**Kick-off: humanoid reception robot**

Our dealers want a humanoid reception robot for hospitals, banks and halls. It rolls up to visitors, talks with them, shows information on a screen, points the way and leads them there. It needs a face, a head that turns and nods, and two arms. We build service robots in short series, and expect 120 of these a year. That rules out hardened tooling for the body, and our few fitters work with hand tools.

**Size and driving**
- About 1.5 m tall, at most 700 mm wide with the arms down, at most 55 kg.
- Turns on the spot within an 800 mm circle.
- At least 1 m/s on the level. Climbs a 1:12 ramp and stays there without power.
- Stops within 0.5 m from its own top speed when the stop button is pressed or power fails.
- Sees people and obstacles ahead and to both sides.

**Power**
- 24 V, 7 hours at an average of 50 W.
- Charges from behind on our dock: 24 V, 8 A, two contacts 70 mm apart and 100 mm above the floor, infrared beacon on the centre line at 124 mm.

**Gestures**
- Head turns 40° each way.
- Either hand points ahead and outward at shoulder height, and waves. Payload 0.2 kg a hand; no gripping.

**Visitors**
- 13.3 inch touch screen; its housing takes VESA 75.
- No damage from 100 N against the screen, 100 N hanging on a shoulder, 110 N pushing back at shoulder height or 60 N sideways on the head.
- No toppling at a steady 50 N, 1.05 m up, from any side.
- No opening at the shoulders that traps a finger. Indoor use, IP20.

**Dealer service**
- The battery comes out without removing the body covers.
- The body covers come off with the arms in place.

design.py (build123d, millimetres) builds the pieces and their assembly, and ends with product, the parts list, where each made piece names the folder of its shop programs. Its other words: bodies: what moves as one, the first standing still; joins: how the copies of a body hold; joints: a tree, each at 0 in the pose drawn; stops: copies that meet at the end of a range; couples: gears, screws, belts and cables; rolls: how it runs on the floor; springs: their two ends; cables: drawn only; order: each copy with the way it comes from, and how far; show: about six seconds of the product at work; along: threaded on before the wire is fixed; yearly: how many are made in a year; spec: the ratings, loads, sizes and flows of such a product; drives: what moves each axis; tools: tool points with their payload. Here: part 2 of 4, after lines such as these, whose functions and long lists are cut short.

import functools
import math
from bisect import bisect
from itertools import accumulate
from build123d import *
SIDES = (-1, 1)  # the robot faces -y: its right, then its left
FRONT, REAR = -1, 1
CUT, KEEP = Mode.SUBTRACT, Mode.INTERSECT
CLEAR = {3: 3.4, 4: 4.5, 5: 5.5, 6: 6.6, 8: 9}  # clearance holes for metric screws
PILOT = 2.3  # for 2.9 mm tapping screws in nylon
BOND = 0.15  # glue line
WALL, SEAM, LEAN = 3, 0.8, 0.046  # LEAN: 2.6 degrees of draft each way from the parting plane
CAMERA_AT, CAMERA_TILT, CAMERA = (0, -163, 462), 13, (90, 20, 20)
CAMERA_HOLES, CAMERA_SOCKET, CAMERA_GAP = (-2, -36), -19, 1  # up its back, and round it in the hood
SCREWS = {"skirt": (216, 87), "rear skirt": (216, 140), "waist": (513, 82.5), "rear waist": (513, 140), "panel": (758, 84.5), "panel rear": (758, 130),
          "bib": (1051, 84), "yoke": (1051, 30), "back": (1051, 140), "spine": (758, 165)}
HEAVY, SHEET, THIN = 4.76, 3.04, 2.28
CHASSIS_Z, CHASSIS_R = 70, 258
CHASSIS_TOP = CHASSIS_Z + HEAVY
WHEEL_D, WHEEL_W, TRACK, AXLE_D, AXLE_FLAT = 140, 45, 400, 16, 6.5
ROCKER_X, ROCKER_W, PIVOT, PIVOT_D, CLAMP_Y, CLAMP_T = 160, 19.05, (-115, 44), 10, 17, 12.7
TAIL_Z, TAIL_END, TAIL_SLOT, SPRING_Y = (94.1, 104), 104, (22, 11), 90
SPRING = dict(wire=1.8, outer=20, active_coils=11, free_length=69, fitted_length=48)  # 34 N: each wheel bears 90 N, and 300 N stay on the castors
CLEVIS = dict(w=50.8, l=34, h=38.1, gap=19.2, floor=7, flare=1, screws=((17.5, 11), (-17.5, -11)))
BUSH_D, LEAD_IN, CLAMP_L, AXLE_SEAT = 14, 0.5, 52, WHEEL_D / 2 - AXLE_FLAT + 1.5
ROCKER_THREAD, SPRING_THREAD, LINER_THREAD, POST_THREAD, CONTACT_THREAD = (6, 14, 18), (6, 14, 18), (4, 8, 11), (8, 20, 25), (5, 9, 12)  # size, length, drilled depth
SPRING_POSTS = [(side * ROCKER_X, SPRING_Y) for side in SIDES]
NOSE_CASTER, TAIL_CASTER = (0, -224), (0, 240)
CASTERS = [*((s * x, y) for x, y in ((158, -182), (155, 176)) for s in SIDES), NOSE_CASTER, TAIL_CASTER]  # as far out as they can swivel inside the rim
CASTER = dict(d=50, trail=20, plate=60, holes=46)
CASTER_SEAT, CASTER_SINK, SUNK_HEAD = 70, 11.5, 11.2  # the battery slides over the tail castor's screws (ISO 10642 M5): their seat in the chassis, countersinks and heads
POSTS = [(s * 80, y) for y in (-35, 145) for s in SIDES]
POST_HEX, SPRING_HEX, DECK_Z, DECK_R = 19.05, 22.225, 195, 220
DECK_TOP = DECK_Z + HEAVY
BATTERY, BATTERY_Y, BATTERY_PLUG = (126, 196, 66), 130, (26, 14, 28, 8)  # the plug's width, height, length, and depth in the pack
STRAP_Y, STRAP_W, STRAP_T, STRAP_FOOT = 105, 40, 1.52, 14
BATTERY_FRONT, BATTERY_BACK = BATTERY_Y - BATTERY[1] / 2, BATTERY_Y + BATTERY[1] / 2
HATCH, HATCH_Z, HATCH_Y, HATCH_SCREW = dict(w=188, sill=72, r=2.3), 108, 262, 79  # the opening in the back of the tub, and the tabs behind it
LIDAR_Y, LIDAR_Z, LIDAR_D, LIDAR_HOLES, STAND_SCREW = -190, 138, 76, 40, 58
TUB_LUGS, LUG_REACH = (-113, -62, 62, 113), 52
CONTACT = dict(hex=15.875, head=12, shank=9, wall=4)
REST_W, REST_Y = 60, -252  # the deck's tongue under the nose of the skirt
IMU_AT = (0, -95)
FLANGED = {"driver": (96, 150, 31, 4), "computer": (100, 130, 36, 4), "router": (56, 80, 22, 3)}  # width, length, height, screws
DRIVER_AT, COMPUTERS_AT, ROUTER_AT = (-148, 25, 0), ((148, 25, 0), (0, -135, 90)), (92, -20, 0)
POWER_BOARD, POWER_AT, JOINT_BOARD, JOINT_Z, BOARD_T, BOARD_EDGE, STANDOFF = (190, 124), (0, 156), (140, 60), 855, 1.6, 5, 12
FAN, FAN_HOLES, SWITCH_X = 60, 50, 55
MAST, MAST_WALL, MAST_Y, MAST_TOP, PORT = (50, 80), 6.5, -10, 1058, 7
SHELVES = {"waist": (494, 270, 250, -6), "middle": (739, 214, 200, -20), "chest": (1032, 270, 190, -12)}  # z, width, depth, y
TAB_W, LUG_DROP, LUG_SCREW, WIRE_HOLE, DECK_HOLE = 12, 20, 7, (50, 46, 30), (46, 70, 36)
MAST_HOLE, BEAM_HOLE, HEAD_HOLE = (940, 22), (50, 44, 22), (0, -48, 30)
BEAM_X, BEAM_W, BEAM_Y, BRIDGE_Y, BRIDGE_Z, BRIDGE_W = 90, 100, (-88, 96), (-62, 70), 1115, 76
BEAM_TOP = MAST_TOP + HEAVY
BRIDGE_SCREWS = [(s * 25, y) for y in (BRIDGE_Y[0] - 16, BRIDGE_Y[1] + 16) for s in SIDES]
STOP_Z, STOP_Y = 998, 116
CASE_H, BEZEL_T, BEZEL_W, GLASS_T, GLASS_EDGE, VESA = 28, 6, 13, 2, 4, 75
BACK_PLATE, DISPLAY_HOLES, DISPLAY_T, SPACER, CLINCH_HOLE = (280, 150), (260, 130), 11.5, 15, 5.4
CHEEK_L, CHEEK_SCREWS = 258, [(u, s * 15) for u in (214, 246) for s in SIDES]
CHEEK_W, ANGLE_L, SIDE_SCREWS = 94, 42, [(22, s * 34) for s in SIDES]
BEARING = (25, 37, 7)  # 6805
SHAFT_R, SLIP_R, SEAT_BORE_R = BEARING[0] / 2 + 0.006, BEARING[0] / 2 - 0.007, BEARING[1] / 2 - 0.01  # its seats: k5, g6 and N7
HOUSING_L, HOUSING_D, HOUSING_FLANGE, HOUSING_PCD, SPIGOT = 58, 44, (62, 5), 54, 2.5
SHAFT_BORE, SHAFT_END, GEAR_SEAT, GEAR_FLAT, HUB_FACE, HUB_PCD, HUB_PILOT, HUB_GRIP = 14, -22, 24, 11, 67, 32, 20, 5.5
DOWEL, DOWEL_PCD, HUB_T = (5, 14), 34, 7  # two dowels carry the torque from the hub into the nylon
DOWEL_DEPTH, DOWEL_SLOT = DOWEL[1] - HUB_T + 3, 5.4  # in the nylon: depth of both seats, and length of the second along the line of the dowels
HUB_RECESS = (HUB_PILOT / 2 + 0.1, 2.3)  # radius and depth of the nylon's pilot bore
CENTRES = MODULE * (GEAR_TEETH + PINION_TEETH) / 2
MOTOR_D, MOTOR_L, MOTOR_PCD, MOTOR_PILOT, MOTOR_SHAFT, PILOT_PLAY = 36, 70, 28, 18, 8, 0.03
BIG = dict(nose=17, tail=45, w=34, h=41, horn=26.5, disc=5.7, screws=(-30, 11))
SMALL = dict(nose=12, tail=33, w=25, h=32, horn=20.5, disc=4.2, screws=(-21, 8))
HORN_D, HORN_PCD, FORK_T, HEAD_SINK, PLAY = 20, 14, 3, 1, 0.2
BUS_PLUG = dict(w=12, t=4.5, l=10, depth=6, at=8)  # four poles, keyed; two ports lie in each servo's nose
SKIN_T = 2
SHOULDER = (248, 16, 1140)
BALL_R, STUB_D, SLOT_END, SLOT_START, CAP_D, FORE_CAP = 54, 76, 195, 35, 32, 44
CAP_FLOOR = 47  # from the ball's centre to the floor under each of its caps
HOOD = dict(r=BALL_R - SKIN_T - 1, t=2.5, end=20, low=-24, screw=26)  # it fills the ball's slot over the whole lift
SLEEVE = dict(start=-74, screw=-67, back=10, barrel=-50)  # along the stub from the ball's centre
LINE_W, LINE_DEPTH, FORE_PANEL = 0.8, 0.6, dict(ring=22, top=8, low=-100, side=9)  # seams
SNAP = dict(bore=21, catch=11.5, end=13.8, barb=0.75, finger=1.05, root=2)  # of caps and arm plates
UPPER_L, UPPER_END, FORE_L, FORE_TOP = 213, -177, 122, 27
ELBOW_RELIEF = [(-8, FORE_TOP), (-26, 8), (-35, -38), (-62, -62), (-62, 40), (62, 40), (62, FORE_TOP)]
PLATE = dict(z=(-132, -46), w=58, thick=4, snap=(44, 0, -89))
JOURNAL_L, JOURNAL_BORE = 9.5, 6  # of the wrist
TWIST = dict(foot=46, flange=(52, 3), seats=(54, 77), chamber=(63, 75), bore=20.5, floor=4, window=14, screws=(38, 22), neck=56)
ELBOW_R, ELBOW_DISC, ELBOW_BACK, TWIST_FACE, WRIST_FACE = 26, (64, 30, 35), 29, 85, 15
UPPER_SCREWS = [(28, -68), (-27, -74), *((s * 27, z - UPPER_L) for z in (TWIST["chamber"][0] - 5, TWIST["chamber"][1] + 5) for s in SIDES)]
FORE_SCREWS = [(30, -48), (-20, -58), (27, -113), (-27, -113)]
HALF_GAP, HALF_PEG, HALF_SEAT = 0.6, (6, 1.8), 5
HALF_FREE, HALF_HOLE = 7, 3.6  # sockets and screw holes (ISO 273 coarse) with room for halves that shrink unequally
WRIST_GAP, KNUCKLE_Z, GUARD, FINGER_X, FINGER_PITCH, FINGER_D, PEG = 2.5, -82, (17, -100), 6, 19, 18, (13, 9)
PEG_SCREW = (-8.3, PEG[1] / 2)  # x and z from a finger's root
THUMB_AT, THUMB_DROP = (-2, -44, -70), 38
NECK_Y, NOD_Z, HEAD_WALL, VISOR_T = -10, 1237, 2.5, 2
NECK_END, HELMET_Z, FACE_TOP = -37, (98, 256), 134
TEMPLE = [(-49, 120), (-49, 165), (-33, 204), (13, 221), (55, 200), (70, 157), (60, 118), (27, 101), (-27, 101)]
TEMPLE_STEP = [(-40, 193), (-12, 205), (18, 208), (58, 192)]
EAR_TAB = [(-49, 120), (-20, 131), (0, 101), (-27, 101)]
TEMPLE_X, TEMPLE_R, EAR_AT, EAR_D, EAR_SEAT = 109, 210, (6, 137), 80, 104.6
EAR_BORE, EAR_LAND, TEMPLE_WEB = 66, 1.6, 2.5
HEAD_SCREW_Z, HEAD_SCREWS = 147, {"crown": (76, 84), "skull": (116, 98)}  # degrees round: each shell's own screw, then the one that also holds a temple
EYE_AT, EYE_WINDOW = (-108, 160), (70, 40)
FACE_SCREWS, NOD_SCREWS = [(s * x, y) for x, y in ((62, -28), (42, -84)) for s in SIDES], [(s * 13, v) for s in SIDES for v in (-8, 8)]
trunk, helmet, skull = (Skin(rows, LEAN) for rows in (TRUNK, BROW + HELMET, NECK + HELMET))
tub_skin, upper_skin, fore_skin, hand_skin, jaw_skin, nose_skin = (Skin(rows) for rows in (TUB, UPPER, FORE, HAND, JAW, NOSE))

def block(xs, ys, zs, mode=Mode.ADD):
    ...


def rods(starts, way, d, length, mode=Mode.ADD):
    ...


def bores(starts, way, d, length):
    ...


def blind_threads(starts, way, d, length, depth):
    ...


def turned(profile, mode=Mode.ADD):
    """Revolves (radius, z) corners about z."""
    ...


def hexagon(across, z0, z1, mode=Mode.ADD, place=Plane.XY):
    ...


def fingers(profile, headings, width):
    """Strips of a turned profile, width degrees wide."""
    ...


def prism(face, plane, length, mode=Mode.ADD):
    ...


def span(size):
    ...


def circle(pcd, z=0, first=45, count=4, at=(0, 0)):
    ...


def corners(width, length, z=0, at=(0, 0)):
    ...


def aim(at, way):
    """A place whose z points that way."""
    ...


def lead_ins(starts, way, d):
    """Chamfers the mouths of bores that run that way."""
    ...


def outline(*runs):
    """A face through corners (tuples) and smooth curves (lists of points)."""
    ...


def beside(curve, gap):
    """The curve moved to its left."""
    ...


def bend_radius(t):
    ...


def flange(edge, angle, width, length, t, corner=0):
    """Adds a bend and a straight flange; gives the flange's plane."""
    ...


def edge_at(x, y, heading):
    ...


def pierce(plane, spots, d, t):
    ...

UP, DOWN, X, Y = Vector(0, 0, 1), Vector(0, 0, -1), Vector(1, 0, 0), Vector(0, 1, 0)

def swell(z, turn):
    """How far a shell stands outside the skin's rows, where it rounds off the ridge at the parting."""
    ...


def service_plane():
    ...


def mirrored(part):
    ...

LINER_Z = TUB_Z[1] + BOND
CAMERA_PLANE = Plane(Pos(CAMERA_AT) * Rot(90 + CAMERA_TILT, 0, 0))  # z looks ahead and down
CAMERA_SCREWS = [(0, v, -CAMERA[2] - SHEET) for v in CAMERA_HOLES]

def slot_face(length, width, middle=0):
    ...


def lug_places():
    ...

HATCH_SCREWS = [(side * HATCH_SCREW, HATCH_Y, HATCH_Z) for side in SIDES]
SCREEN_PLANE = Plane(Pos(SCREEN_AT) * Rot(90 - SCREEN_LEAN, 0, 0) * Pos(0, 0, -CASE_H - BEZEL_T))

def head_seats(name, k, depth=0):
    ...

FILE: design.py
@functools.cache
def make_temple_left():
    """The raised plate round the ear; a web across its opening takes two screws, which the pod hides."""
    def dome(depth):
        with BuildPart() as part:
            prism(outline(beside(TEMPLE, -depth)), Plane.YZ.offset(50), 70)
            add(ball(depth), mode=KEEP)
        return part.part

    ball = lambda depth: Pos(TEMPLE_X - TEMPLE_R, *EAR_AT) * Rot(0, 0, 90) * Solid.make_sphere(TEMPLE_R - depth)
    with BuildPart() as step:  # the crescent along its top
        prism(outline(TEMPLE_STEP, (70, 240), (-50, 240)), Plane.YZ.offset(50), 70)
        add(ball(1.2), mode=CUT)
    with BuildPart() as tab:  # from the pod toward the cheek
        prism(outline(*EAR_TAB), Plane.YZ.offset(50), 70)
        add(ball(-2), mode=KEEP)
        add(ball(1), mode=CUT)
        bores([(50, *EAR_AT)], X, EAR_D + SEAM, 70)
    with BuildPart() as piece:
        add(dome(0))
        add(dome(SKIN_T + 0.5), mode=CUT)
        add(step.part, mode=CUT)
        add(tab.part)
        rods([(EAR_SEAT, *EAR_AT)], -X, EAR_D - 4, EAR_LAND)
        bores([(EAR_SEAT, *EAR_AT)], X, EAR_D - 8, 10)
        bores([(90, *EAR_AT)], X, EAR_BORE, 20)
        block((90, EAR_SEAT - 1), (EAR_AT[0] - 35, EAR_AT[0] + 35), (HEAD_SCREW_Z - 6, HEAD_SCREW_Z + 6))
        add(helmet.solid(94, 240, -SEAM / 2, 12, 32), mode=CUT)
        add(skull.solid(90, 240, -0.6, 12, 32) & Solid.make_box(200, 200, 300), mode=CUT)
        for seat in (head_seats(name, 1)[1] for name in HEAD_SCREWS):
            rods([seat.offset(TEMPLE_WEB).origin], -seat.z_dir, 8, TEMPLE_WEB - 0.35)
            bores([seat.offset(TEMPLE_WEB).origin], seat.z_dir, 6.6, 10)
            pierce(seat, [(0, 0)], CLEAR[3], TEMPLE_WEB)
    return piece.part


def make_temple_right():
    return mirrored(make_temple_left())


def make_ear_pod():
    """Three fingers snap behind the temple's land; y points up."""
    r, stem, catch = EAR_D / 2, EAR_BORE / 2 - PLAY, -EAR_LAND
    with BuildPart() as piece:
        turned([(0, 12), (6, 12), (12, 12.5), (19, 15), (22, 18), (25, 18), (26, 16.5), (28, 18.5), (r - 7, 18), (r - 2, 14), (r, 9), (r, 1.5), (r - 4.2, 1.5), (r - 4.2, 0), (r - 6, 0),
                (r - 6, 1.5), (r - 4, 4), (r - 4, 12), (r - 7, 15), (24, 14), (20, 12), (12, 10), (0, 10)])
        add(fingers([(stem, 16), (stem, catch + 0.1), (stem + 0.9, catch - 0.45), (stem + 0.9, catch - 0.8), (stem - 0.2, catch - 3), (stem - 2, catch - 3), (stem - 2, 16)], (90, 210, 330), 24))
    return piece.part


# Arms: sintered nylon. Servos lie with their tail toward -x and their axis along z.

SERVO_ACROSS = Rot(90, 0, 0)  # in the shoulder: axis along y, tail toward the trunk
SERVO_ELBOW = Rot(0, 90, 0) * SERVO_ACROSS  # tail up
SERVO_NOD = Rot(0, 0, 90) * Rot(0, -90, 0) * SERVO_ACROSS  # axis along x, tail down
SERVO_TWIST = Rot(0, 0, -90)  # axis along z, nose to the front
STUB_FOOT = BEAM_X + HUB_FACE - SHOULDER[0]


def case_screws(size):
    u, v = size["screws"]
    return [aim((u, side * v, end * (size["h"] / 2 + PLAY + FORK_T - HEAD_SINK)), UP * end) for end in SIDES for side in SIDES]


def horn_screws(size, grip, ends=SIDES):
    return [aim(p, UP * end) for end in ends for p in circle(HORN_PCD, end * (size["horn"] + grip))]


def bus_ports(size):
    """The floor of each port, z out of the nose."""
    return [Location(Plane((size["nose"] - BUS_PLUG["depth"], 0, end * BUS_PLUG["at"]), x_dir=Y, z_dir=X)) for end in SIDES]


def servo_pocket(size, place, mouth):
    """A pocket that the servo enters tail first through a flared mouth, with slots for its horns and holes for its screws."""
    w, h = size["w"] + 2 * PLAY, size["h"] + 2 * PLAY
    with BuildPart() as pocket:
        for x, flare in ((mouth - 1, 0), (mouth + 0.5, 3)):
            with BuildSketch(Plane.YZ.offset(x)):
                Rectangle(w + flare, h + flare)
        loft(ruled=True)
        block((-size["tail"] - PLAY, 60), span(w), span(h))
        rods([(0, 0, -30)], UP, HORN_D + 2, 60)
        block((0, 60), span(HORN_D + 2), span(60))
        rods([(size["screws"][0], side * size["screws"][1], -30) for side in SIDES], UP, CLEAR[3], 60)
        for seat in case_screws(size):
            rods([seat.position], Plane(seat).z_dir, 6.6, 4)
    add(place * pocket.part, mode=CUT)


def hub_dowels(z=0):
    return circle(DOWEL_PCD, z, 90, 2)


def hub_holes(place, grip):
    """Pilot, cable bore, a reamed hole and a radial slot for the dowels, and four M4 holes for a drive's hub, with room for the flanged heads above."""
    (hole, slot), (r, deep) = hub_dowels(), HUB_RECESS
    with BuildPart() as holes:
        turned([(0, 0), (r + LEAD_IN, 0), (r, LEAD_IN), (r, deep), (SHAFT_BORE / 2, deep), (SHAFT_BORE / 2, 60), (0, 60)])
        rods(circle(HUB_PCD), UP, CLEAR[4], grip)
        rods(circle(HUB_PCD, grip), UP, 10.2, 60 - grip)
        rods([hole], UP, DOWEL[0], DOWEL_DEPTH)
        prism(slot_face(DOWEL_SLOT, DOWEL[0]), Plane(slot), DOWEL_DEPTH)
        extrude(Plane(slot) * slot_face(DOWEL_SLOT + 2 * LEAD_IN, DOWEL[0] + 2 * LEAD_IN), amount=2 * LEAD_IN, taper=45)
    add(place * holes.part, mode=CUT)
    lead_ins([(place * Pos(hole)).position], Plane(place).z_dir, DOWEL[0])


FORK_HALF, FORK_HIGH = (BIG[key] / 2 + PLAY + FORK_T for key in ("h", "w"))
STUB_HUB = Pos(STUB_FOOT, 0, 0) * Rot(0, 90, 0)
HOOD_SCREWS = [aim((0, end * FORK_HALF, HOOD["screw"]), Y * end) for end in SIDES]
SLEEVE_SCREW = Pos(SLEEVE["screw"], 0, STUB_D / 2)


def make_shoulder_stub():
    """Turns with the shoulder's shaft and holds the lift servo inside the ball. A band under the servo closes the armpit as the arm lifts."""
    half, high, r, end = FORK_HALF, FORK_HIGH, STUB_D / 2 - SKIN_T - PLAY, HOOD["end"]
    length = SLEEVE["barrel"] - STUB_FOOT
    with BuildPart() as barrel:
        turned([(0, 0), (23, 0), (23, 7), (r - 1, 11), (r, 12), (r, length), (r - SKIN_T, length), (r - SKIN_T, 13.5), (21, 9.5), (21, 6), (0, 6)])
    with BuildPart() as hollow:
        Sphere(HOOD["r"] - HOOD["t"], rotation=(90, 90, 0))
        for side in SIDES:  # two struts above the band's free end
            block((end - HOOD["t"], 60), (side * 8, side * 60), span(120), CUT)
    with BuildPart() as band:
        Sphere(HOOD["r"], rotation=(90, 90, 0))
        add(hollow.part, mode=CUT)
        block((-60, end), (-half, half), (-60, 1 - high), KEEP)
    with BuildPart() as piece:
        add(STUB_HUB * barrel.part)
        block((STUB_FOOT + 8.5, end), (-half, half), (-high, high))
        add(band.part)
        block(span(10), span(BIG["h"]), (high, HOOD["screw"] + 5))
        rods([(SLEEVE["screw"], 0, high - 1)], UP, 8, r - high)
        servo_pocket(BIG, SERVO_ACROSS, end)
        block((STUB_FOOT + 6, -BIG["tail"] + 1), span(BIG["h"] - 2), span(BIG["w"] + 2 * PLAY), CUT)
        block((-BIG["tail"] - 16, end), span(12), (-high - 2, 0), CUT)  # both leads lie under the servo
        hub_holes(STUB_HUB, HUB_GRIP)
        bores([HOOD_SCREWS[0].position], Y, PILOT, 2 * half)
        bores([SLEEVE_SCREW.position], DOWN, PILOT, 11)
    return piece.part


def make_shoulder_hood():
    """Goes over the lift servo once that is plugged in, and shows in the ball's slot."""
    with BuildPart() as hollow:
        Sphere(HOOD["r"] - HOOD["t"], rotation=(90, 90, 0))
        block(span(120), span(BIG["h"] + 0.1), span(120), KEEP)
    with BuildPart() as piece:
        Sphere(HOOD["r"], rotation=(90, 90, 0))
        add(hollow.part, mode=CUT)
        block(span(120), span(2 * FORK_HALF), (HOOD["low"], 60), KEEP)
        block((-60, HOOD["end"] + PLAY), span(60), (-60, FORK_HIGH), CUT)
        bores([HOOD_SCREWS[0].position], Y, 3.2, 2 * FORK_HALF)
    return piece.part


def make_stub_sleeve():
    """Laps the ball with 1 mm of gap. It is slid back while the arm's halves close round the stub."""
    with BuildPart() as piece:
        rods([(SLEEVE["start"], 0, 0)], X, STUB_D, -SLEEVE["start"] - 30)
        bores([(SLEEVE["start"], 0, 0)], X, STUB_D - 2 * SKIN_T, -SLEEVE["start"])
        Sphere(BALL_R + 1, rotation=(0, 90, 0), mode=CUT)
        bores([SLEEVE_SCREW.position], DOWN, 3.2, 4)
    return piece.part


def snap_fingers(place):
    """Four tapered fingers down -z, each with a barb that leads in at 25 degrees and holds at 60."""
    r, catch, end = SNAP["bore"] / 2 - 0.05, -SNAP["catch"], -SNAP["end"]
    tip, back = SNAP["bore"] / 2 + SNAP["barb"], r - SNAP["finger"]
    add([place * finger for finger in fingers([(r, 2), (r, catch + 0.03), (tip, catch - 0.4), (r - 0.1, end), (back, end), (back, catch), (r - SNAP["root"], 2)], (45, 135, 225, 315), 36)])


def snap_socket(place, depth):
    r = SNAP["bore"] / 2
    with BuildPart() as socket:
        turned([(0, 10), (r, 10), (r, -SNAP["catch"]), (r + 1, -SNAP["catch"]), (r + 1, -SNAP["end"] - 0.5), (r, -SNAP["end"] - 0.5), (r, -depth), (0, -depth)])
    add(place * socket.part, mode=CUT)


PLATE_SNAP = Location(Plane(PLATE["snap"], x_dir=Y, z_dir=X))


def horn_boss(size):
    """Takes out of a shell's room the two bosses that sit on a servo's horns."""
    for end in SIDES:
        rods([(0, end * size["horn"], 0)], Y * end, 27, 40, CUT)


def horn_holes(size, surface):
    for end in SIDES:
        bores([(x, end * size["horn"], z) for x, z, _ in circle(HORN_PCD)], Y * end, CLEAR[3], 4)
        snap_socket(aim((0, end * (surface - 3), 0), Y * end), surface - 3 - size["horn"] - 4)
        bores([(0, end * (surface - 3), 0)], Y * end, CAP_D + 0.8, 10)


def servo_ribs(place):
    """Takes out of a shell's room the two ribs that hold a small servo."""
    with BuildPart() as ribs:
        for end in SIDES:
            block(span(120), span(SMALL["w"] + 8), (end * (SMALL["h"] / 2 - 3), end * (SMALL["h"] / 2 + 2.2)))
    add(place * ribs.part, mode=CUT)


def servo_seat(place):
    """The servo floats in it, so that the bearings and not its shaft carry the link."""
    with BuildPart() as seat:
        block((-SMALL["tail"] - PLAY, SMALL["nose"] + PLAY), span(SMALL["w"] + 2 * PLAY), span(SMALL["h"] + 2 * PLAY))
        rods([(0, 0, -SMALL["horn"] - 1)], UP, HORN_D + 3, 2 * SMALL["horn"] + 3)
    add(place * seat.part, mode=CUT)


def bearing_seat(z, below):
    """A groove for a bearing that stands at z, flared at the parting; the halves are drawn onto its outer ring."""
    _, outside, width = BEARING
    bores([(0, 0, z - below)], UP, outside - 3.5, below + width + 3)
    bores([(0, 0, z - PLAY)], UP, outside, width + 2 * PLAY)
    with BuildPart() as flare:
        for y, grow in ((-1.5, 0), (0, 2), (1.5, 0)):
            with BuildSketch(Plane.XZ.offset(y)), Locations((0, z + width / 2)):
                Rectangle(outside - 0.2 + grow, width + PLAY + grow)
        loft(ruled=True)
    add(flare.part, mode=CUT)


def seam_lines(lines, skin, z0, z1):
    """Grooves the skin where it meets these thin solids."""
    with BuildPart() as groove:
        add(lines)
        add(skin.slim(z0, z1, LINE_DEPTH), mode=CUT)
    return groove.part


def shell_half(whole, way, screws):
    """The front or rear half of a link; tapping screws from behind draw the halves together. The spigot at each screw stays short,
    so that the halves bear on the servo's horns and clamp the bearings. Two on the outer side line them up: one in a close socket, one in a slot along the link."""
    d, tip = HALF_PEG
    with BuildPart() as piece:
        add(whole)
        block(span(200), (way * HALF_GAP / 2, way * 100), span(600), KEEP)
        if way == FRONT:
            rods([(x, -1, z) for x, z in screws], Y, d, tip + 0.6)
            add([Solid.make_cone(d / 2, d / 2 - 0.4, 0.4, Plane((x, tip - 0.4, z), z_dir=Y)) for x, z in screws])
            bores([(x, tip, z) for x, z in screws], -Y, PILOT, 12)
        else:
            close, slot, snug = max(screws[2:]), max(screws[:2]), d + 2 * PLAY
            for pair, travel in ((screws[:2], HALF_GAP / 2), (screws[2:], HALF_GAP)):
                for x, z in pair:
                    if (x, z) == slot:
                        prism(slot_face(HALF_FREE, snug), Plane((x, 0, z), x_dir=X, z_dir=Y), tip + travel, CUT)
                    else:
                        bores([(x, 0, z)], Y, snug if (x, z) == close else HALF_FREE, tip + travel)
            bores([(x, 0, z) for x, z in screws], Y, HALF_HOLE, HALF_SEAT)
            bores([(x, HALF_SEAT, z) for x, z in screws], Y, 6.4, 60)
    return piece.part


def screw_bosses(screws):
    rods([(x, -13, z) for x, z in screws], Y, 10, 70, CUT)
    for x, z in screws:
        block((x - 1, x + 1), (-60, 0), (z - 4, z + 4), CUT)


@functools.cache
def upper_arm():
    """Shoulder ball and upper arm."""
    servo = Pos(0, 0, TWIST_FACE + SMALL["horn"] - UPPER_L) * SERVO_TWIST
    seats, (floor, roof) = ([z - UPPER_L for z in TWIST[key]] for key in ("seats", "chamber"))
    with BuildPart() as room:
        Sphere(BALL_R - SKIN_T, rotation=(90, 0, 0))
        add(upper_skin.slim(UPPER_END + 2.5, -24, SKIN_T))
        horn_boss(BIG)
        for end in SIDES:  # the floor of each cap's recess ties the horn's boss to the ball
            rods([(0, end * CAP_FLOOR, 0)], Y * end, BALL_R, 10, CUT)
        servo_ribs(servo)
        for z, way, boss in ((floor, -1, 11), (roof, 1, 13)):
            block(span(120), span(120), (z, z + way * 2.5), CUT)
            rods([(0, 0, z)], UP * way, BEARING[1] + 7, boss, CUT)
        screw_bosses(UPPER_SCREWS)
        rods([Vector(PLATE["snap"]) - X * SNAP["catch"]], X, SNAP["bore"] + 5, 20, CUT)
    with BuildPart() as slot:
        spoke = lambda r, angle: Vector(-r * math.cos(math.radians(angle)), r * math.sin(math.radians(angle)))
        edge, bevel, end = spoke(BALL_R - SKIN_T, -SLOT_START), spoke(12, -SLOT_START - 35), spoke(1, SLOT_END - 28)  # the bevelled edge lifts a finger off the band
        with BuildSketch(Plane.XZ):
            Polygon((0, 0), edge - bevel, edge + bevel, (-70, -40), (-70, 70), (85, 70), end * 85, align=None)
        extrude(amount=FORK_HALF + 1, both=True)
        rods([(0, 0, 0)], (end.X, 0, end.Y), 2 * FORK_HALF + 2, 70)
    with BuildPart() as whole:
        Sphere(BALL_R, rotation=(90, 0, 0))
        add(upper_skin.slim(UPPER_END, -22))
        add(room.part, mode=CUT)
        add(slot.part, mode=CUT)
        horn_holes(BIG, BALL_R)
        bores([Vector(PLATE["snap"]) + X * 5], -X, SNAP["bore"], SNAP["end"] + 5)
        servo_seat(servo)
        for z in seats:
            bearing_seat(z, 3)
        bores([(0, 0, UPPER_END - 1)], UP, TWIST["neck"] + 2, 5)
        prism(slot_face(34, 6.5), Plane((35.5, 0, roof - 1)), 4, CUT)  # the lead is laid in here
    return whole.part


@functools.cache
def forearm():
    face = WRIST_FACE - FORE_L
    servo, panel = Pos(0, 0, face + SMALL["horn"]), FORE_PANEL
    with BuildPart() as room:
        add(fore_skin.slim(-FORE_L + 2.5, FORE_TOP + 5, SKIN_T))
        block(span(120), span(120), (FORE_TOP - SKIN_T, FORE_TOP + 6), CUT)
        block((-60, ELBOW_BACK + 3), span(2 * SMALL["horn"] + 2), (0, FORE_TOP + 6))
        horn_boss(SMALL)
        for end in SIDES:  # the floor of each cap's recess
            rods([(0, end * (FORE_CAP - 5), 0)], Y * end, CAP_D + 5, 10, CUT)
        servo_ribs(servo)
        rods([(0, 0, face - 14)], UP, BEARING[1] + 7, 17, CUT)
        screw_bosses(FORE_SCREWS)
    with BuildPart() as lines:  # the panel on its front, and the ring round the cap
        block((0, 60), (-60, -panel["side"]), (panel["top"], panel["top"] + LINE_W))
        block((0, 60), (-panel["side"] - LINE_W, -panel["side"]), (panel["low"], panel["top"]))
        block(span(120), (-60, -panel["side"]), (panel["low"] - LINE_W, panel["low"]))
        rods([(0, -20, 0)], -Y, 2 * panel["ring"], 40)
        bores([(0, -20, 0)], -Y, 2 * (panel["ring"] - LINE_W), 40)
    with BuildPart() as whole:
        add(fore_skin.slim(-FORE_L, FORE_TOP + 3))
        add(seam_lines(lines.part, fore_skin, -FORE_L + 4, FORE_TOP + 2), mode=CUT)
        add(room.part, mode=CUT)
        prism(outline(*ELBOW_RELIEF), Plane.XZ.offset(-60), 120, CUT)
        horn_holes(SMALL, FORE_CAP)
        servo_seat(servo)
        bearing_seat(face - 1 - BEARING[2], 8)
        bores([(28, 0, face + SMALL["horn"])], UP, 12, SMALL["horn"])  # the lead is laid in here
    return whole.part


@functools.cache
def make_upper_arm_front_left():
    return shell_half(upper_arm(), FRONT, UPPER_SCREWS)


@functools.cache
def make_upper_arm_rear_left():
    return shell_half(upper_arm(), REAR, UPPER_SCREWS)


@functools.cache
def make_forearm_front_left():
    return shell_half(forearm(), FRONT, FORE_SCREWS)


@functools.cache
def make_forearm_rear_left():
    return shell_half(forearm(), REAR, FORE_SCREWS)


def make_upper_arm_front_right():
    return mirrored(make_upper_arm_front_left())


def make_upper_arm_rear_right():
    return mirrored(make_upper_arm_rear_left())


def make_forearm_front_right():
    return mirrored(make_forearm_front_left())


def make_forearm_rear_right():
    return mirrored(make_forearm_rear_left())


def make_arm_plate():
    """The raised plate on the outside of the upper arm."""
    low, high = PLATE["z"]
    with BuildPart() as piece:
        with BuildSketch(Plane.YZ.offset(15)) as sketch, Locations((0, (low + high) / 2)):
            Rectangle(PLATE["w"], high - low)
            fillet(sketch.vertices().group_by(Axis.Y)[0], 18)
        extrude(amount=40)
        add(upper_skin.slim(low - 6, high + 6, -PLATE["thick"], 6), mode=KEEP)
        add(upper_skin.slim(low - 4, high + 4, -BOND, 6), mode=CUT)
        Sphere(BALL_R + 0.8, mode=CUT)
        snap_fingers(PLATE_SNAP)
    return piece.part


def make_pivot_cap():
    with BuildPart() as piece:
        turned([(0, 3.1), (3, 3.1), (CAP_D / 4, 2.9), (CAP_D / 2 - 1, 2), (CAP_D / 2, 1.2), (CAP_D / 2, 0), (11.5, 0), (11.5, 0.8), (0, 0.8)])
        snap_fingers(Location())
        block((CAP_D / 2 - 1.5, CAP_D), span(4), (0, 4), CUT)  # a blade lifts it here
    return piece.part

JOURNAL = [(SHAFT_R - 0.6, 0), (SHAFT_R, -0.6), (SHAFT_R, -1 - BEARING[2]), (14, -1 - BEARING[2]), (14, -JOURNAL_L)]


def make_journal():
    """Runs in the wrist's bearing, clamped between the hand and the servo's horn at z = 0."""
    with BuildPart() as piece:
        turned([(JOURNAL_BORE / 2, 0), *JOURNAL, (JOURNAL_BORE / 2, -JOURNAL_L)])
        bores(circle(HORN_PCD), DOWN, CLEAR[3], JOURNAL_L)
    return piece.part


def pedestal(face, root):
    """Carries and pilots the journal whose end lies at z = face."""
    top, r = face - JOURNAL_L, JOURNAL_BORE / 2 - PLAY
    turned([(0, root), (14, root), (14, top), (r, top), (r, top + 2.5), (r - 0.5, top + 3), (0, top + 3)])


FLANGE_TOP = TWIST["foot"] + TWIST["flange"][1]
TWIST_JOURNAL = [(SHAFT_R - 0.6, TWIST_FACE), (SHAFT_R, TWIST_FACE - 0.6), (SHAFT_R, TWIST["seats"][0]), (14, TWIST["seats"][0]), (14, FLANGE_TOP),
                 (TWIST["flange"][0] / 2, FLANGE_TOP), (TWIST["flange"][0] / 2, TWIST["foot"])]
TWIST_SCREWS, TWIST_WINDOW = corners(*TWIST["screws"], FLANGE_TOP), (0, 0, sum(TWIST["chamber"]) / 2)


def make_twist_journal():
    """Runs in both bearings of the twist joint and is screwed to the servo's horn. The lead enters by its window and leaves on its axis."""
    r, floor = TWIST["bore"] / 2, TWIST_FACE - TWIST["floor"]
    with BuildPart() as piece:
        turned([(0, TWIST_FACE), *TWIST_JOURNAL, (r, TWIST["foot"]), (r, floor), (0, floor)])
        bores(circle(HORN_PCD, TWIST_FACE), DOWN, CLEAR[3], TWIST["floor"])
        bores(TWIST_SCREWS, DOWN, 3.2, TWIST["flange"][1])
        bores([TWIST_WINDOW], X, TWIST["window"], BEARING[0])
    return piece.part


def make_elbow():
    """Turns under the upper arm and holds the elbow servo."""
    half, (d, z0, z1) = SMALL["h"] / 2 + PLAY + FORK_T, ELBOW_DISC
    neck, seat, foot, wall = TWIST["neck"] / 2, TWIST["flange"][0] / 2 + PLAY, TWIST["foot"], SMALL["w"] / 2
    with BuildPart() as piece:
        rods([(0, -half, 0)], Y, 2 * ELBOW_R, 2 * half)
        prism(outline((-17, 0), (ELBOW_R, 0), (ELBOW_BACK, 20), (ELBOW_BACK, z0 + 1), (-17, z0 + 1)), Plane.XZ.offset(-half), 2 * half)
        turned([(0, z0), (d / 2 - 2, z0), (d / 2, z0 + 2), (d / 2, z1), (neck, z1), (neck, foot + 2), (seat + LEAD_IN, foot + 2), (seat, foot + 2 - LEAD_IN), (seat, foot), (0, foot)])
        servo_pocket(SMALL, SERVO_ELBOW, 22)
        block(span(60), span(60), (-40, -22), CUT)
        prism(outline((-2, foot + 1), (11, foot + 1), (wall + 9, z1 + 2), (wall + 9, -ELBOW_R), (wall - 1, -ELBOW_R), (wall - 1, z1 + 1), (-2, foot - 4)), Plane.XZ.offset(-7), 14, CUT)  # the lead and its plug pass here
        bores(lay(TWIST_SCREWS, foot), DOWN, PILOT, 11.5)
        bores([(ELBOW_BACK, 0, z0 - 4)], -X, 4, 10)
    return piece.part


FINGERS = [(FINGER_X, (k - 1.5) * FINGER_PITCH, KNUCKLE_Z) for k in range(4)]  # index finger first
THUMB_WAY = Vector(0, -math.cos(math.radians(THUMB_DROP)), -math.sin(math.radians(THUMB_DROP)))
WRIST_SCREWS = circle(HORN_PCD, WRIST_FACE - 12, 90, 2)
PALM_SCREWS = [(x + PEG_SCREW[0], y, z + PEG_SCREW[1]) for x, y, z in FINGERS[1:3]]  # the middle fingers come off to reach the wrist's screws


@functools.cache
def make_hand_left():
    root, back = Vector(THUMB_AT) - THUMB_WAY * 16, hand_skin.seat(-52, 90, 6)
    with BuildPart() as room:
        add(hand_skin.slim(KNUCKLE_Z + PEG[1], -WRIST_GAP - 3, SKIN_T, 6))
        rods([root], THUMB_WAY, 20, 20, CUT)
    with BuildPart() as knuckle:  # the round boss on the back of the hand
        turned([(0, 0), (24, 0), (22, 4), (17, 6.6), (10, 8), (0, 8)])
    with BuildPart() as lines:  # the seam down to the thumb, and the ring round the boss
        block((THUMB_AT[0] + 4, THUMB_AT[0] + 4 + LINE_W), (-60, 0), (THUMB_AT[2], -WRIST_GAP - 1))
        add(back * (Solid.make_cylinder(25, 30, Plane((0, 0, -10))) - Solid.make_cylinder(25 - LINE_W, 30, Plane((0, 0, -10)))))
    with BuildPart() as piece:
        add(hand_skin.slim(GUARD[1], -WRIST_GAP))
        add(seam_lines(lines.part, hand_skin, GUARD[1] + 2, -WRIST_GAP + 1), mode=CUT)
        block((-40, GUARD[0]), span(120), (KNUCKLE_Z, -120), CUT)
        rods([root], THUMB_WAY, 25, 16)
        turned([(0, -WRIST_GAP), (34, -WRIST_GAP), (34, -0.8), (0, -0.8)])
        pedestal(WRIST_FACE, -1)
        for end in SIDES:
            prism(outline((end * 60, KNUCKLE_Z + 1), (end * 44, KNUCKLE_Z - 2), (end * 10, GUARD[1] - 1), (end * 60, GUARD[1] - 1)), Plane.YZ, 40, CUT)
        add(back * knuckle.part)
        add(room.part, mode=CUT)
        bores([THUMB_AT], -THUMB_WAY, PEG[0] + 2 * PLAY, 18)
        bores([THUMB_AT], THUMB_WAY, 25, 20)
        bores(FINGERS, UP, PEG[0] + 2 * PLAY, PEG[1] + 2)
        bores(PALM_SCREWS, X, 3.2, 3)
        bores(PALM_SCREWS, -X, 6, 15)
        bores(WRIST_SCREWS, UP, CLEAR[3], 12)
        bores(WRIST_SCREWS, DOWN, 6.4, WRIST_FACE - 12 - KNUCKLE_Z)
    return piece.part


def make_hand_right():
    return mirrored(make_hand_left())


def digit(lengths, curls, d, screwed=False):
    """Jointed segments that hang down z from a peg and curl toward -x."""
    r, place, hollows = d / 2, Location(), []
    with BuildPart() as piece:
        turned([(0, -1), (PEG[0] / 2, -1), (PEG[0] / 2, PEG[1] - 0.6), (PEG[0] / 2 - 0.6, PEG[1]), (0, PEG[1])])
        for k, (length, curl) in enumerate(zip(lengths, curls)):
            place, last = place * Rot(0, curl, 0), k == len(lengths) - 1
            with BuildPart(mode=Mode.PRIVATE) as segment:
                rods([(0, 0, -0.7 * bool(k))], DOWN, 2 * r, length - 1.4 + 0.7 * (k == 0))
                ends = segment.edges().filter_by(GeomType.CIRCLE).sort_by(Axis.Z)
                fillet(ends[0], r - 1 if last else 2)
                fillet(segment.edges().filter_by(GeomType.CIRCLE).sort_by(Axis.Z)[-1], 2 if k else 1)
                if k:
                    Sphere(r - 1.6)
            add(place * segment.part)
            hollows.append(place * Solid.make_cylinder(r - 2.2, length - 5 - 4 * last, Plane((0, 0, -3), z_dir=DOWN)))
            hollows.append(place * Solid.make_cylinder(3 if k else 2, PEG[1] + 5, Plane((0, 0, PEG[1] + 1), z_dir=DOWN)))
            place, r = place * Pos(0, 0, -length), r - 0.2
        add(hollows, mode=CUT)
        if screwed:
            bores([(-PEG[0], 0, PEG_SCREW[1])], X, PILOT, 2 * PEG[0])
    return piece.part


def make_finger():
    return digit((28, 23, 27), (0, 2, 11), FINGER_D, True)


def make_little_finger():
    return digit((27, 20, 23), (0, 2, 11), FINGER_D - 0.5)


def make_thumb():
    return digit((13, 17, 24), (0, 0, 6), FINGER_D + 3)


NECK_HUB = BRIDGE_Z + HUB_FACE - NOD_Z


CRADLE_HUB = Pos(0, 0, NECK_HUB) * Rot(0, 0, 90)


def make_neck_cradle():
    """Turns on the neck's shaft and holds the nod servo."""
    with BuildPart() as piece:
        rods([(0, 0, NECK_HUB)], UP, 44, 8)
        block(span(2 * FORK_HALF), span(2 * FORK_HIGH), (NECK_HUB + 6.5, 8))
        servo_pocket(BIG, SERVO_NOD, 8)
        hub_holes(CRADLE_HUB, HUB_GRIP)
        block(span(14), (-30, 0), (NECK_HUB + 2.3, 8), CUT)  # the head's leads are laid in here
    return piece.part


# Chassis and frame. Sheet pieces lie with their underside on z = 0; a hole of a whole metric size is tapped.

def lay(points, z=0):
    return [(x, y, z) for x, y, *_ in points]


def turned_about(points, at):
    x, y, angle = at
    return [tuple((Pos(x, y) * Rot(0, 0, angle) * Pos(p)).position) for p in points]


def feet(name, at):
    width, length, *_ = FLANGED[name]
    return turned_about(corners(width - 16, length - 12), at)


def board_holes(size, at=(0, 0)):
    """At the corners, and half way along a long board."""
    width, length = (side - 2 * BOARD_EDGE for side in size)
    return corners(width, length, 0, at) + corners(0, length, 0, at)[::2] * (width > 150)


CASTER_SCREWS = [p for at in CASTERS if at != TAIL_CASTER for p in corners(CASTER["holes"], CASTER["holes"], 0, at)]
SUNK_SCREWS = corners(CASTER["holes"], CASTER["holes"], 0, TAIL_CASTER)
SUNK_Z = CHASSIS_TOP - (CASTER_SINK - SUNK_HEAD) / 2
CLEVIS_SCREWS = [(side * ROCKER_X + x, PIVOT[0] - y) for side in SIDES for x, y in CLEVIS["screws"]]
STRAP_SCREWS = [*corners(BATTERY[0] + 2 * STRAP_FOOT, 20, 0, (0, STRAP_Y)), (0, BATTERY_FRONT - STRAP_FOOT, 0)]
STAND_SCREWS = corners(2 * STAND_SCREW, 50, 0, (0, LIDAR_Y))
IMU_SCREWS = [(IMU_AT[0] + side * 17, IMU_AT[1]) for side in SIDES]
PORTS = corners(MAST[0] - 2 * PORT, MAST[1] - 2 * PORT, 0, (0, MAST_Y))
ON_DECK = [("driver", DRIVER_AT), *(("computer", at) for at in COMPUTERS_AT)]
DECK_FEET = [p for name, at in ON_DECK for p in feet(name, at)]


def pair(hole):
    return [(side * hole[0], hole[1], 0) for side in SIDES]


def lug_screws():
    return [tuple((place * Pos(-LUG_REACH, 0, 0)).position) for place in lug_places()]


def make_chassis():
    root = HATCH_Y - HEAVY - bend_radius(HEAVY)
    with BuildPart() as piece:
        with BuildSketch():
            Circle(CHASSIS_R)
            with Locations(CASTERS):
                RectangleRounded(CASTER["plate"], CASTER["plate"], 6)
            with Locations(TAIL_CASTER):
                RectangleRounded(CASTER_SEAT, CASTER_SEAT, 6)
            with Locations((0, BATTERY_Y)):
                RectangleRounded(BATTERY[0] - 40, BATTERY[1] - 60, 12, mode=CUT)
            for side in SIDES:
                with Locations((side * 186, 0)):
                    RectangleRounded(88, 152, 10, mode=CUT)
                with Locations((side * 140, 0)):
                    RectangleRounded(64, 30, 10, mode=CUT)
        extrude(amount=HEAVY)
        for x, _, z in HATCH_SCREWS:
            block((x - 9, x + 9), (root - 20, root), (0, HEAVY))
            flange(edge_at(x, root, 90), 90, 18, z - CHASSIS_Z, HEAVY, 4)
        bores([(x, y, z - CHASSIS_Z) for x, y, z in HATCH_SCREWS], -Y, 4, HEAVY)
        bores(lay(CASTER_SCREWS), UP, CLEAR[5], HEAVY)
        with Locations(lay(SUNK_SCREWS, HEAVY)):
            CounterSinkHole(CLEAR[5] / 2, CASTER_SINK / 2, HEAVY, 90)
        bores(lay([*STRAP_SCREWS, *STAND_SCREWS, *IMU_SCREWS, *lug_screws()]), UP, 4, HEAVY)
        bores(lay([*CLEVIS_SCREWS, *SPRING_POSTS]), UP, CLEAR[6], HEAVY)
        bores(lay(POSTS), UP, CLEAR[8], HEAVY)
    return piece.part


def rocker_side():
    (y, z), (low, high) = PIVOT, TAIL_Z
    with BuildSketch() as side:
        with BuildLine():
            ThreePointArc((y, z + 13), (y - 13, z), (y, z - 13))
            Polyline((y, z - 13), (-72, z - 8), (-34, AXLE_SEAT), (28, AXLE_SEAT), (58, low), (TAIL_END, low), (TAIL_END, high), (-30, high), (-74, z + 16), (y, z + 13))
        make_face()
        fillet([v for v in side.vertices() if round(v.X) in (-72, -34, 58, -30, -74)], 14)
        with Locations((0, WHEEL_D / 2 - 10)):
            SlotCenterToCenter(20, AXLE_D + 0.1, rotation=90, mode=CUT)
    return side.face()


def make_rocker():
    """The swing arm of a hub wheel, about the middle of its width on the floor under the axle."""
    with BuildPart() as piece:
        prism(rocker_side(), Plane.YZ.offset(-ROCKER_W / 2), ROCKER_W)
        bores([(-ROCKER_W, *PIVOT)], X, BUSH_D, 2 * ROCKER_W)
        lead_ins([(ROCKER_W / 2, *PIVOT)], -X, BUSH_D)
        blind_threads([(0, side * CLAMP_Y, AXLE_SEAT) for side in SIDES], UP, *ROCKER_THREAD)
        prism(slot_face(*TAIL_SLOT, SPRING_Y), Plane.XY.offset(TAIL_Z[0]), TAIL_Z[1] - TAIL_Z[0], CUT)
    return piece.part


def make_axle_clamp():
    with BuildPart() as piece:
        block(span(ROCKER_W), span(CLAMP_L), (0, CLAMP_T))
        bores([(0, side * CLAMP_Y, 0) for side in SIDES], UP, CLEAR[6], CLAMP_T)
    return piece.part


def make_clevis():
    """Hangs under the chassis. The pivot's shoulder screw passes the reamed cheek and seats on the tapped one."""
    w, gap, end, flare, pivot = CLEVIS["w"], CLEVIS["gap"] / 2, CLEVIS["l"] / 2, CLEVIS["flare"], CHASSIS_Z - PIVOT[1]
    cheek = [(gap + flare, -end), (gap, flare - end), (gap, end - flare), (gap + flare, end)]
    with BuildPart() as piece:
        block(span(w), span(CLEVIS["l"]), (0, CLEVIS["h"]))
        prism(outline(*cheek, *((-x, -y) for x, y in cheek)), Plane.XY.offset(CLEVIS["floor"]), CLEVIS["h"], CUT)
        bores([(-w / 2, 0, pivot)], X, PIVOT_D, w / 2)
        lead_ins([(-w / 2, 0, pivot)], X, PIVOT_D)
        bores([(0, 0, pivot)], X, 8, w / 2)
        blind_threads(lay(CLEVIS["screws"]), UP, *ROCKER_THREAD)
    return piece.part


SPRING_CAP = TAIL_Z[1] + SPRING["fitted_length"] - CHASSIS_TOP
BUMP = TAIL_Z[1] + 15 - CHASSIS_TOP
SPRING_POST = [(4.25, 0), (4.75, 0.5), (4.75, BUMP), (7.5, BUMP), (7.5, SPRING_CAP)]
SPRING_POST_L = LINER_Z - CHASSIS_TOP


def make_spring_post():
    """Guides and seats the spring; its lower shoulder is the bump stop, and its hexagon head carries the slot liner."""
    with BuildPart() as piece:
        turned([(0, 0), *SPRING_POST, (0, SPRING_CAP)])
        hexagon(SPRING_HEX, SPRING_CAP, SPRING_POST_L)
        blind_threads([(0, 0, 0)], UP, *SPRING_THREAD)
        blind_threads([(0, 0, SPRING_POST_L)], DOWN, *LINER_THREAD)
    return piece.part


def make_spring():
    with BuildPart() as piece:
        rods([(0, 0, 0)], UP, SPRING["outer"], SPRING["fitted_length"])
        bores([(0, 0, 0)], UP, SPRING["outer"] - 2 * SPRING["wire"], SPRING["fitted_length"])
    return piece.part


POST_L = DECK_Z - CHASSIS_TOP


def make_post():
    with BuildPart() as piece:
        hexagon(POST_HEX, 0, POST_L)
        for z, way in ((0, UP), (POST_L, DOWN)):
            blind_threads([(0, 0, z)], way, *POST_THREAD)
    return piece.part


CONTACT_L = CONTACT["wall"] + CONTACT["head"]
CONTACT_NOSE = [(6.5, CONTACT_L), (7.5, CONTACT_L - 1), (7.5, CONTACT_L - 4)]


def make_dock_contact():
    """Its shank passes the hatch's wall, so that the screw clamps washer and terminal on brass and not on nylon."""
    with BuildPart() as piece:
        rods([(0, 0, 0)], UP, CONTACT["shank"], CONTACT["wall"])
        chamfer(piece.edges().sort_by(Axis.Z)[0], 0.3)
        hexagon(CONTACT["hex"], CONTACT["wall"], CONTACT_NOSE[-1][1])
        turned([(0, CONTACT_L), *CONTACT_NOSE, (0, CONTACT_NOSE[-1][1])])
        blind_threads([(0, 0, 0)], UP, *CONTACT_THREAD)
    return piece.part


def hat_leg(edge, width, drop, foot, t):
    """A leg down and a foot outward whose underside lies drop below the top's; gives the foot's plane."""
    r = bend_radius(t)
    leg = flange(edge, -90, width, drop - 2 * r - t, t)
    return flange(Plane(leg.location * Pos(drop - 2 * r - t, 0, 0)), 90, width, foot, t, 3)


STRAP_DROP = BATTERY[2] + 0.3


def make_battery_strap():
    """A cage on three legs, which the battery slides into from behind."""
    t, r = STRAP_T, bend_radius(STRAP_T)
    x, y = BATTERY[0] / 2 + 1 - r, BATTERY_FRONT - STRAP_Y + r
    with BuildPart() as piece:
        block((-x, x), span(STRAP_W), (0, t))
        block(span(STRAP_W), (y, 0), (0, t))
        for edge in (edge_at(-x, 0, 180), edge_at(x, 0, 0), edge_at(0, y, -90)):
            hat_leg(edge, STRAP_W, STRAP_DROP, 18, t)
        bores([(u, v - STRAP_Y, -STRAP_DROP) for u, v, _ in STRAP_SCREWS], UP, CLEAR[4], t)
    return piece.part


def make_lidar_stand():
    drop = LIDAR_Z - THIN - CHASSIS_TOP
    with BuildPart() as piece:
        block(span(76), span(70), (0, THIN))
        for side in SIDES:
            hat_leg(edge_at(side * 38, 0, 90 - 90 * side), 70, drop, 20, THIN)
        bores(corners(LIDAR_HOLES, LIDAR_HOLES), UP, CLEAR[3], THIN)
        bores([(u, v - LIDAR_Y, -drop) for u, v, _ in STAND_SCREWS], UP, CLEAR[4], THIN)
    return piece.part


def spoke(seat, z, t, width, beyond, reach=60, corner=3):
    """A spoke of a shelf at height z, bent up to lie in the seat's plane; gives that plane, with x up the flange."""
    normal, radius = seat.z_dir, t + bend_radius(t)
    rise = math.asin(normal.Z)
    back = (-radius - (z + radius - seat.origin.Z) * normal.Z) / math.cos(rise)
    out = Vector(normal.X, normal.Y, 0).normalized()
    start = seat.origin + out * back
    edge = edge_at(start.X, start.Y, math.degrees(math.atan2(out.Y, out.X)))
    prism(outline((-reach, -width / 2), (0, -width / 2), (0, width / 2), (-reach, width / 2)), edge, t)
    along = (seat.origin.Z - z - radius) * math.cos(rise) + back * math.sin(rise)
    return Plane(flange(edge, 90 + math.degrees(rise), width, along + beyond, t, corner).location * Pos(along, 0, 0))


def shell_tabs(names, z, t, reach=60):
    for name in names:
        height, turn = SCREWS[name]
        for side in SIDES:
            pierce(spoke(trunk.tab(height, side * turn, WALL - swell(height, turn), height - z - t - bend_radius(t), 3), z, t, TAB_W, 6, reach, 5), [(0, 0)], 3, t)


def make_deck():
    with BuildPart() as piece:
        with BuildSketch():
            Circle(DECK_R)
            with Locations(POWER_AT):
                RectangleRounded(POWER_BOARD[0] + 4, POWER_BOARD[1] + 4, 8)
            with Locations((0, REST_Y + 30)):
                RectangleRounded(REST_W, 60, 5)
            for name, (x, y, angle) in ON_DECK:
                with Locations((x, y)):
                    RectangleRounded(FLANGED[name][0] - 40, FLANGED[name][1] - 40, 12, rotation=angle, mode=CUT)
        extrude(amount=HEAVY)
        shell_tabs(("skirt", "rear skirt"), DECK_Z, HEAVY, 70)
        panel = spoke(service_plane(), DECK_Z, HEAVY, 2 * SWITCH_X + 36, 36, 80, 10)
        pierce(panel, [(0, 0)], FAN - 6, HEAVY)
        pierce(panel, corners(FAN_HOLES, FAN_HOLES), CLEAR[4], HEAVY)
        pierce(panel, [(0, side * SWITCH_X) for side in SIDES], 16.3, HEAVY)
        bores(lay(POSTS), UP, CLEAR[8], HEAVY)
        bores(PORTS, UP, CLEAR[6], HEAVY)
        bores(DECK_FEET, UP, 4, HEAVY)
        bores(board_holes(POWER_BOARD, POWER_AT), UP, 3, HEAVY)
        bores(pair(DECK_HOLE), UP, DECK_HOLE[2], HEAVY)
    return piece.part


MAST_BACK = MAST_Y + MAST[1] / 2


def lug_screws_of(name):
    return [(side * LUG_SCREW, MAST_BACK, SHELVES[name][0] - LUG_DROP) for side in SIDES]


def shelf(name, tabs):
    """Slides down the mast and hangs on it by a lug."""
    z, width, depth, y = SHELVES[name]
    root = MAST_BACK + SHEET + bend_radius(SHEET)
    with BuildSketch() as plan, Locations((0, y)):
        RectangleRounded(width, depth, 0.42 * depth)
    extrude(plan.sketch, amount=SHEET)
    shell_tabs(tabs, z, SHEET)
    block(span(MAST[0] + 0.8), (MAST_Y - MAST[1] / 2 - 0.4, root + 3), (0, SHEET), CUT)
    block(span(32), (root, root + 4), (0, SHEET))
    flange(edge_at(0, root, -90), -90, 32, LUG_DROP + 5, SHEET, 3)
    bores([(u, v, w - z) for u, v, w in lug_screws_of(name)], Y, CLEAR[5], SHEET + 1)
    bores(pair(WIRE_HOLE), UP, WIRE_HOLE[2], SHEET)


def make_waist_shelf():
    """A flange at its front aims the depth camera, whatever happens to the covers."""
    z, r, tilt = SHELVES["waist"][0], bend_radius(SHEET), math.radians(CAMERA_TILT)
    back = CAMERA_PLANE.offset(-CAMERA[2]).origin
    root = back.Y + (r + SHEET + (back.Z - z + r) * math.sin(tilt)) / math.cos(tilt)
    with BuildPart() as piece:
        shelf("waist", ("waist", "rear waist"))
        bores(feet("router", ROUTER_AT), UP, 3, SHEET)
        block(span(30), (root, root + 30), (0, SHEET))
        flange(edge_at(0, root, -90), -90 - CAMERA_TILT, 30, 68, SHEET, 4)
        plate = Plane(Pos(0, 0, -z) * CAMERA_PLANE.offset(-CAMERA[2] - SHEET).location)
        pierce(plate, CAMERA_SCREWS, CLEAR[3], SHEET)
        pierce(plate, [(0, CAMERA_SOCKET)], 14, SHEET)
    return piece.part


def make_middle_shelf():
    with BuildPart() as piece:
        shelf("middle", ("panel", "panel rear", "spine"))
    return piece.part


def make_chest_shelf():
    z, r = SHELVES["chest"][0], bend_radius(SHEET)
    with BuildPart() as piece:
        shelf("chest", ("bib", "yoke", "back"))
        block(span(MAST[0] + 14), (-200, MAST_Y), (0, SHEET), CUT)  # the screen's brackets pass here
        block(span(44), (70, STOP_Y - SHEET - r), (0, SHEET))
        flange(edge_at(0, STOP_Y - SHEET - r, 90), -90, 44, z - STOP_Z + 18, SHEET, 8)
        bores([(0, STOP_Y, STOP_Z - z)], -Y, 22.3, SHEET)  # IEC 60947-5-1, 22 mm
    return piece.part


def cheek_places():
    return [SCREEN_PLANE.location * Location(Plane((side * MAST[0] / 2, 0, 0), x_dir=DOWN, z_dir=X * side)) for side in SIDES]


JOINT_PLANE = Plane((-MAST[0] / 2, MAST_Y, JOINT_Z), x_dir=UP, z_dir=-X)


def mast_section():
    with BuildSketch() as section, Locations((0, MAST_Y)):
        RectangleRounded(*MAST, 3)
        RectangleRounded(MAST[0] - 2 * MAST_WALL, MAST[1] - 2 * MAST_WALL, 1, mode=CUT)
        with Locations(corners(MAST[0] - 2 * PORT + 1, MAST[1] - 2 * PORT + 1)):
            RectangleRounded(11.5, 11.5, 2)
        with Locations(corners(MAST[0] - 2 * PORT, MAST[1] - 2 * PORT)):
            Circle(2.5, mode=CUT)
    return section.face()


def make_mast():
    """An extrusion with a screw port in each corner."""
    length = MAST_TOP - DECK_TOP
    with BuildPart() as piece:
        extrude(mast_section(), amount=length)
        bores(PORTS, UP, 6, 20)
        bores(lay(PORTS, length), DOWN, 6, 20)
        bores([(x, y, z - DECK_TOP) for name in SHELVES for x, y, z in lug_screws_of(name)], -Y, 5, MAST_WALL)
        for side, place in zip(SIDES, cheek_places()):
            bores([(place * Pos(u, v)).position - UP * DECK_TOP for u, v in CHEEK_SCREWS], X * -side, 5, MAST_WALL)
        bores([JOINT_PLANE.from_local_coords(p) - UP * DECK_TOP for p in board_holes(JOINT_BOARD)], X, 3, MAST_WALL)
        bores([(-MAST[0] / 2, MAST_Y, MAST_HOLE[0] - DECK_TOP)], X, MAST_HOLE[1], MAST_WALL)
    return piece.part


def make_screen_bracket():
    start, half = SHEET + bend_radius(SHEET) + 1, CHEEK_W / 2
    with BuildPart() as piece:
        with BuildSketch() as plan:
            Polygon((start, -half), (30, -half), (72, -26), (CHEEK_L, -26), (CHEEK_L, 26), (72, 26), (30, half), (start, half), align=None)
            fillet(plan.vertices(), 5)
            with Locations(CHEEK_SCREWS):
                Circle(CLEAR[5] / 2, mode=CUT)
            with Locations(SIDE_SCREWS):
                Circle(CLEAR[4] / 2, mode=CUT)
        extrude(amount=SHEET)
    return piece.part


def make_screen_angle():
    """Screwed to the screen on the bench; the pair slides between the brackets and is screwed from the sides."""
    radius, half, foot = SHEET + bend_radius(SHEET), CHEEK_W / 2, VESA / 2 - MAST[0] / 2 + SHEET
    with BuildPart() as piece:
        with BuildSketch():
            Polygon((radius, -half), (30, -half), (ANGLE_L, -26), (ANGLE_L, 26), (30, half), (radius, half), align=None)
            with Locations(SIDE_SCREWS):
                Circle(CLINCH_HOLE / 2, mode=CUT)
        extrude(amount=SHEET)
        flange(edge_at(radius, 0, 180), 90, CHEEK_W, 17, SHEET, 4)
        bores([(0, side * VESA / 2, foot) for side in SIDES], X, CLINCH_HOLE, SHEET)  # VESA 75
    return piece.part


def drive_places():
    """Right shoulder, left shoulder, neck: z runs out along the shaft from the plate, x toward the motor."""
    shoulders = [Location(Plane((side * BEAM_X, *SHOULDER[1:]), x_dir=DOWN, z_dir=X * side)) for side in SIDES]
    return [*shoulders, Pos(0, NECK_Y, BRIDGE_Z) * Rot(0, 0, 90)]


HOUSING_SCREWS, MOTOR_SCREWS = circle(HOUSING_PCD), circle(MOTOR_PCD, at=(CENTRES, 0))


def drive_holes(place):
    """The seats of housing and motor are bored in one set-up, which fixes the gears' centres within 0.05."""
    plate = Plane(place * Pos(0, 0, -HEAVY))
    for x, d in ((0, HOUSING_D), (CENTRES, MOTOR_PILOT)):
        pierce(plate, [(x, 0)], d, HEAVY)
    pierce(plate, HOUSING_SCREWS, 4, HEAVY)
    pierce(plate, MOTOR_SCREWS, CLEAR[3] + 0.2, HEAVY)


BEAM_HOLES = [(0, MAST_Y, 0), *pair(BEAM_HOLE)]


def make_shoulder_beam():
    radius = HEAVY + bend_radius(HEAVY)
    with BuildPart() as piece:
        block(span(2 * (BEAM_X - radius)), (SHOULDER[1] - BEAM_W / 2, SHOULDER[1] + BEAM_W / 2), (0, HEAVY))
        with BuildSketch(), Locations((0, sum(BEAM_Y) / 2)):
            RectangleRounded(BRIDGE_W + 8, BEAM_Y[1] - BEAM_Y[0], 6)
        extrude(amount=HEAVY)
        for side, place in zip(SIDES, drive_places()):
            flange(edge_at(side * (BEAM_X - radius), SHOULDER[1], 90 - 90 * side), 90, BEAM_W, SHOULDER[2] + 36 - MAST_TOP - radius, HEAVY, 30)
            drive_holes(Pos(0, 0, -MAST_TOP) * place)
        bores(PORTS, UP, CLEAR[6], HEAVY)
        bores(lay(BRIDGE_SCREWS), UP, 4, HEAVY)
        bores(BEAM_HOLES, UP, BEAM_HOLE[2], HEAVY)
    return piece.part


def make_neck_bridge():
    drop, radius = BRIDGE_Z - HEAVY - BEAM_TOP, HEAVY + bend_radius(HEAVY)
    with BuildPart() as piece:
        block(span(BRIDGE_W), (BRIDGE_Y[0] + radius, BRIDGE_Y[1] - radius), (0, HEAVY))
        for way, y in zip(SIDES, BRIDGE_Y):
            hat_leg(edge_at(0, y - way * radius, 90 * way), BRIDGE_W, drop, 19, HEAVY)
        drive_holes(Pos(0, 0, HEAVY - BRIDGE_Z) * drive_places()[2])
        bores(lay(BRIDGE_SCREWS, -drop), UP, CLEAR[4], HEAVY)
    return piece.part


def make_nod_arm():
    """From a horn of the nod servo up to the head plate; x up, z toward the middle."""
    top = FACE_TOP - SHEET - bend_radius(SHEET)
    with BuildPart() as piece:
        with BuildSketch():
            Circle(14)
            Rectangle(top, 28, align=(Align.MIN, Align.CENTER))
            with Locations(circle(HORN_PCD)):
                Circle(CLEAR[3] / 2, mode=CUT)
        extrude(amount=SHEET)
        flange(edge_at(top, 0, 0), 90, 28, 16, SHEET, 3)
        bores([(FACE_TOP, y, BIG["horn"] + SHEET - x) for x, y in NOD_SCREWS[2:]], -X, 3, SHEET)
    return piece.part


def head_tabs():
    below = HEAD_SCREW_Z - FACE_TOP - SHEET - bend_radius(SHEET)
    return [skin.tab(HEAD_SCREW_Z, side * turn, HEAD_WALL, below, 2) for skin, turns in zip((helmet, skull), HEAD_SCREWS.values()) for turn in turns for side in SIDES]


def make_head_plate():
    front = EYE_AT[0] + SHEET + bend_radius(SHEET)
    with BuildPart() as piece:
        with BuildSketch(), Locations((0, -27)):
            RectangleRounded(148, 136, 24)
        extrude(amount=SHEET)
        for seat in head_tabs():
            pierce(spoke(seat, FACE_TOP, SHEET, TAB_W, 5, 30, 5), [(0, 0)], 3, SHEET)
        block(span(36), (front, -80), (0, SHEET))
        flange(edge_at(0, front, -90), 90, 36, EYE_AT[1] - FACE_TOP + 14, SHEET, 4)
        bores([(u, EYE_AT[0], EYE_AT[1] - FACE_TOP + v) for u, v, _ in corners(22, 22)], Y, CLEAR[3], SHEET)
        bores([(0, EYE_AT[0], EYE_AT[1] - FACE_TOP)], Y, 12, SHEET)
        bores(lay([*FACE_SCREWS, *NOD_SCREWS]), UP, CLEAR[3], SHEET)
        bores([(*HEAD_HOLE[:2], 0)], UP, HEAD_HOLE[2], SHEET)
    return piece.part


# The geared drive: z from the outer face of the plate that carries it.

SPIGOT_R = (HOUSING_D - PILOT_PLAY) / 2
HOUSING = [(SPIGOT_R - 0.5, -SPIGOT), (SPIGOT_R, 0.5 - SPIGOT), (SPIGOT_R, 0), (HOUSING_FLANGE[0] / 2, 0), (HOUSING_FLANGE[0] / 2, HOUSING_FLANGE[1]),
           (HOUSING_D / 2, HOUSING_FLANGE[1]), (HOUSING_D / 2, HOUSING_L - 0.5), (HOUSING_D / 2 - 0.5, HOUSING_L)]
HOUSING_BORE = [(SEAT_BORE_R + 0.5, -SPIGOT), (SEAT_BORE_R, 0.5 - SPIGOT), (SEAT_BORE_R, BEARING[2] - SPIGOT), (17, BEARING[2] - SPIGOT),
                (17, HOUSING_L - BEARING[2]), (SEAT_BORE_R, HOUSING_L - BEARING[2]), (SEAT_BORE_R, HOUSING_L - 0.5), (SEAT_BORE_R + 0.5, HOUSING_L)]
SEAT_R = GEAR_SEAT / 2 - 0.015

SHAFT = [(SEAT_R - 0.5, SHAFT_END), (SEAT_R, SHAFT_END + 0.5), (SEAT_R, 0.2 - SPIGOT), (SLIP_R, 1.1 - SPIGOT), (SLIP_R, HOUSING_L - BEARING[2] - 2), (SHAFT_R, HOUSING_L - BEARING[2] - 1),
         (SHAFT_R, HOUSING_L), (14, HOUSING_L), (14, HUB_FACE - HUB_T), (22, HUB_FACE - HUB_T), (22, HUB_FACE), (HUB_PILOT / 2, HUB_FACE), (HUB_PILOT / 2, HUB_FACE + 1.5), (HUB_PILOT / 2 - 0.5, HUB_FACE + 2)]
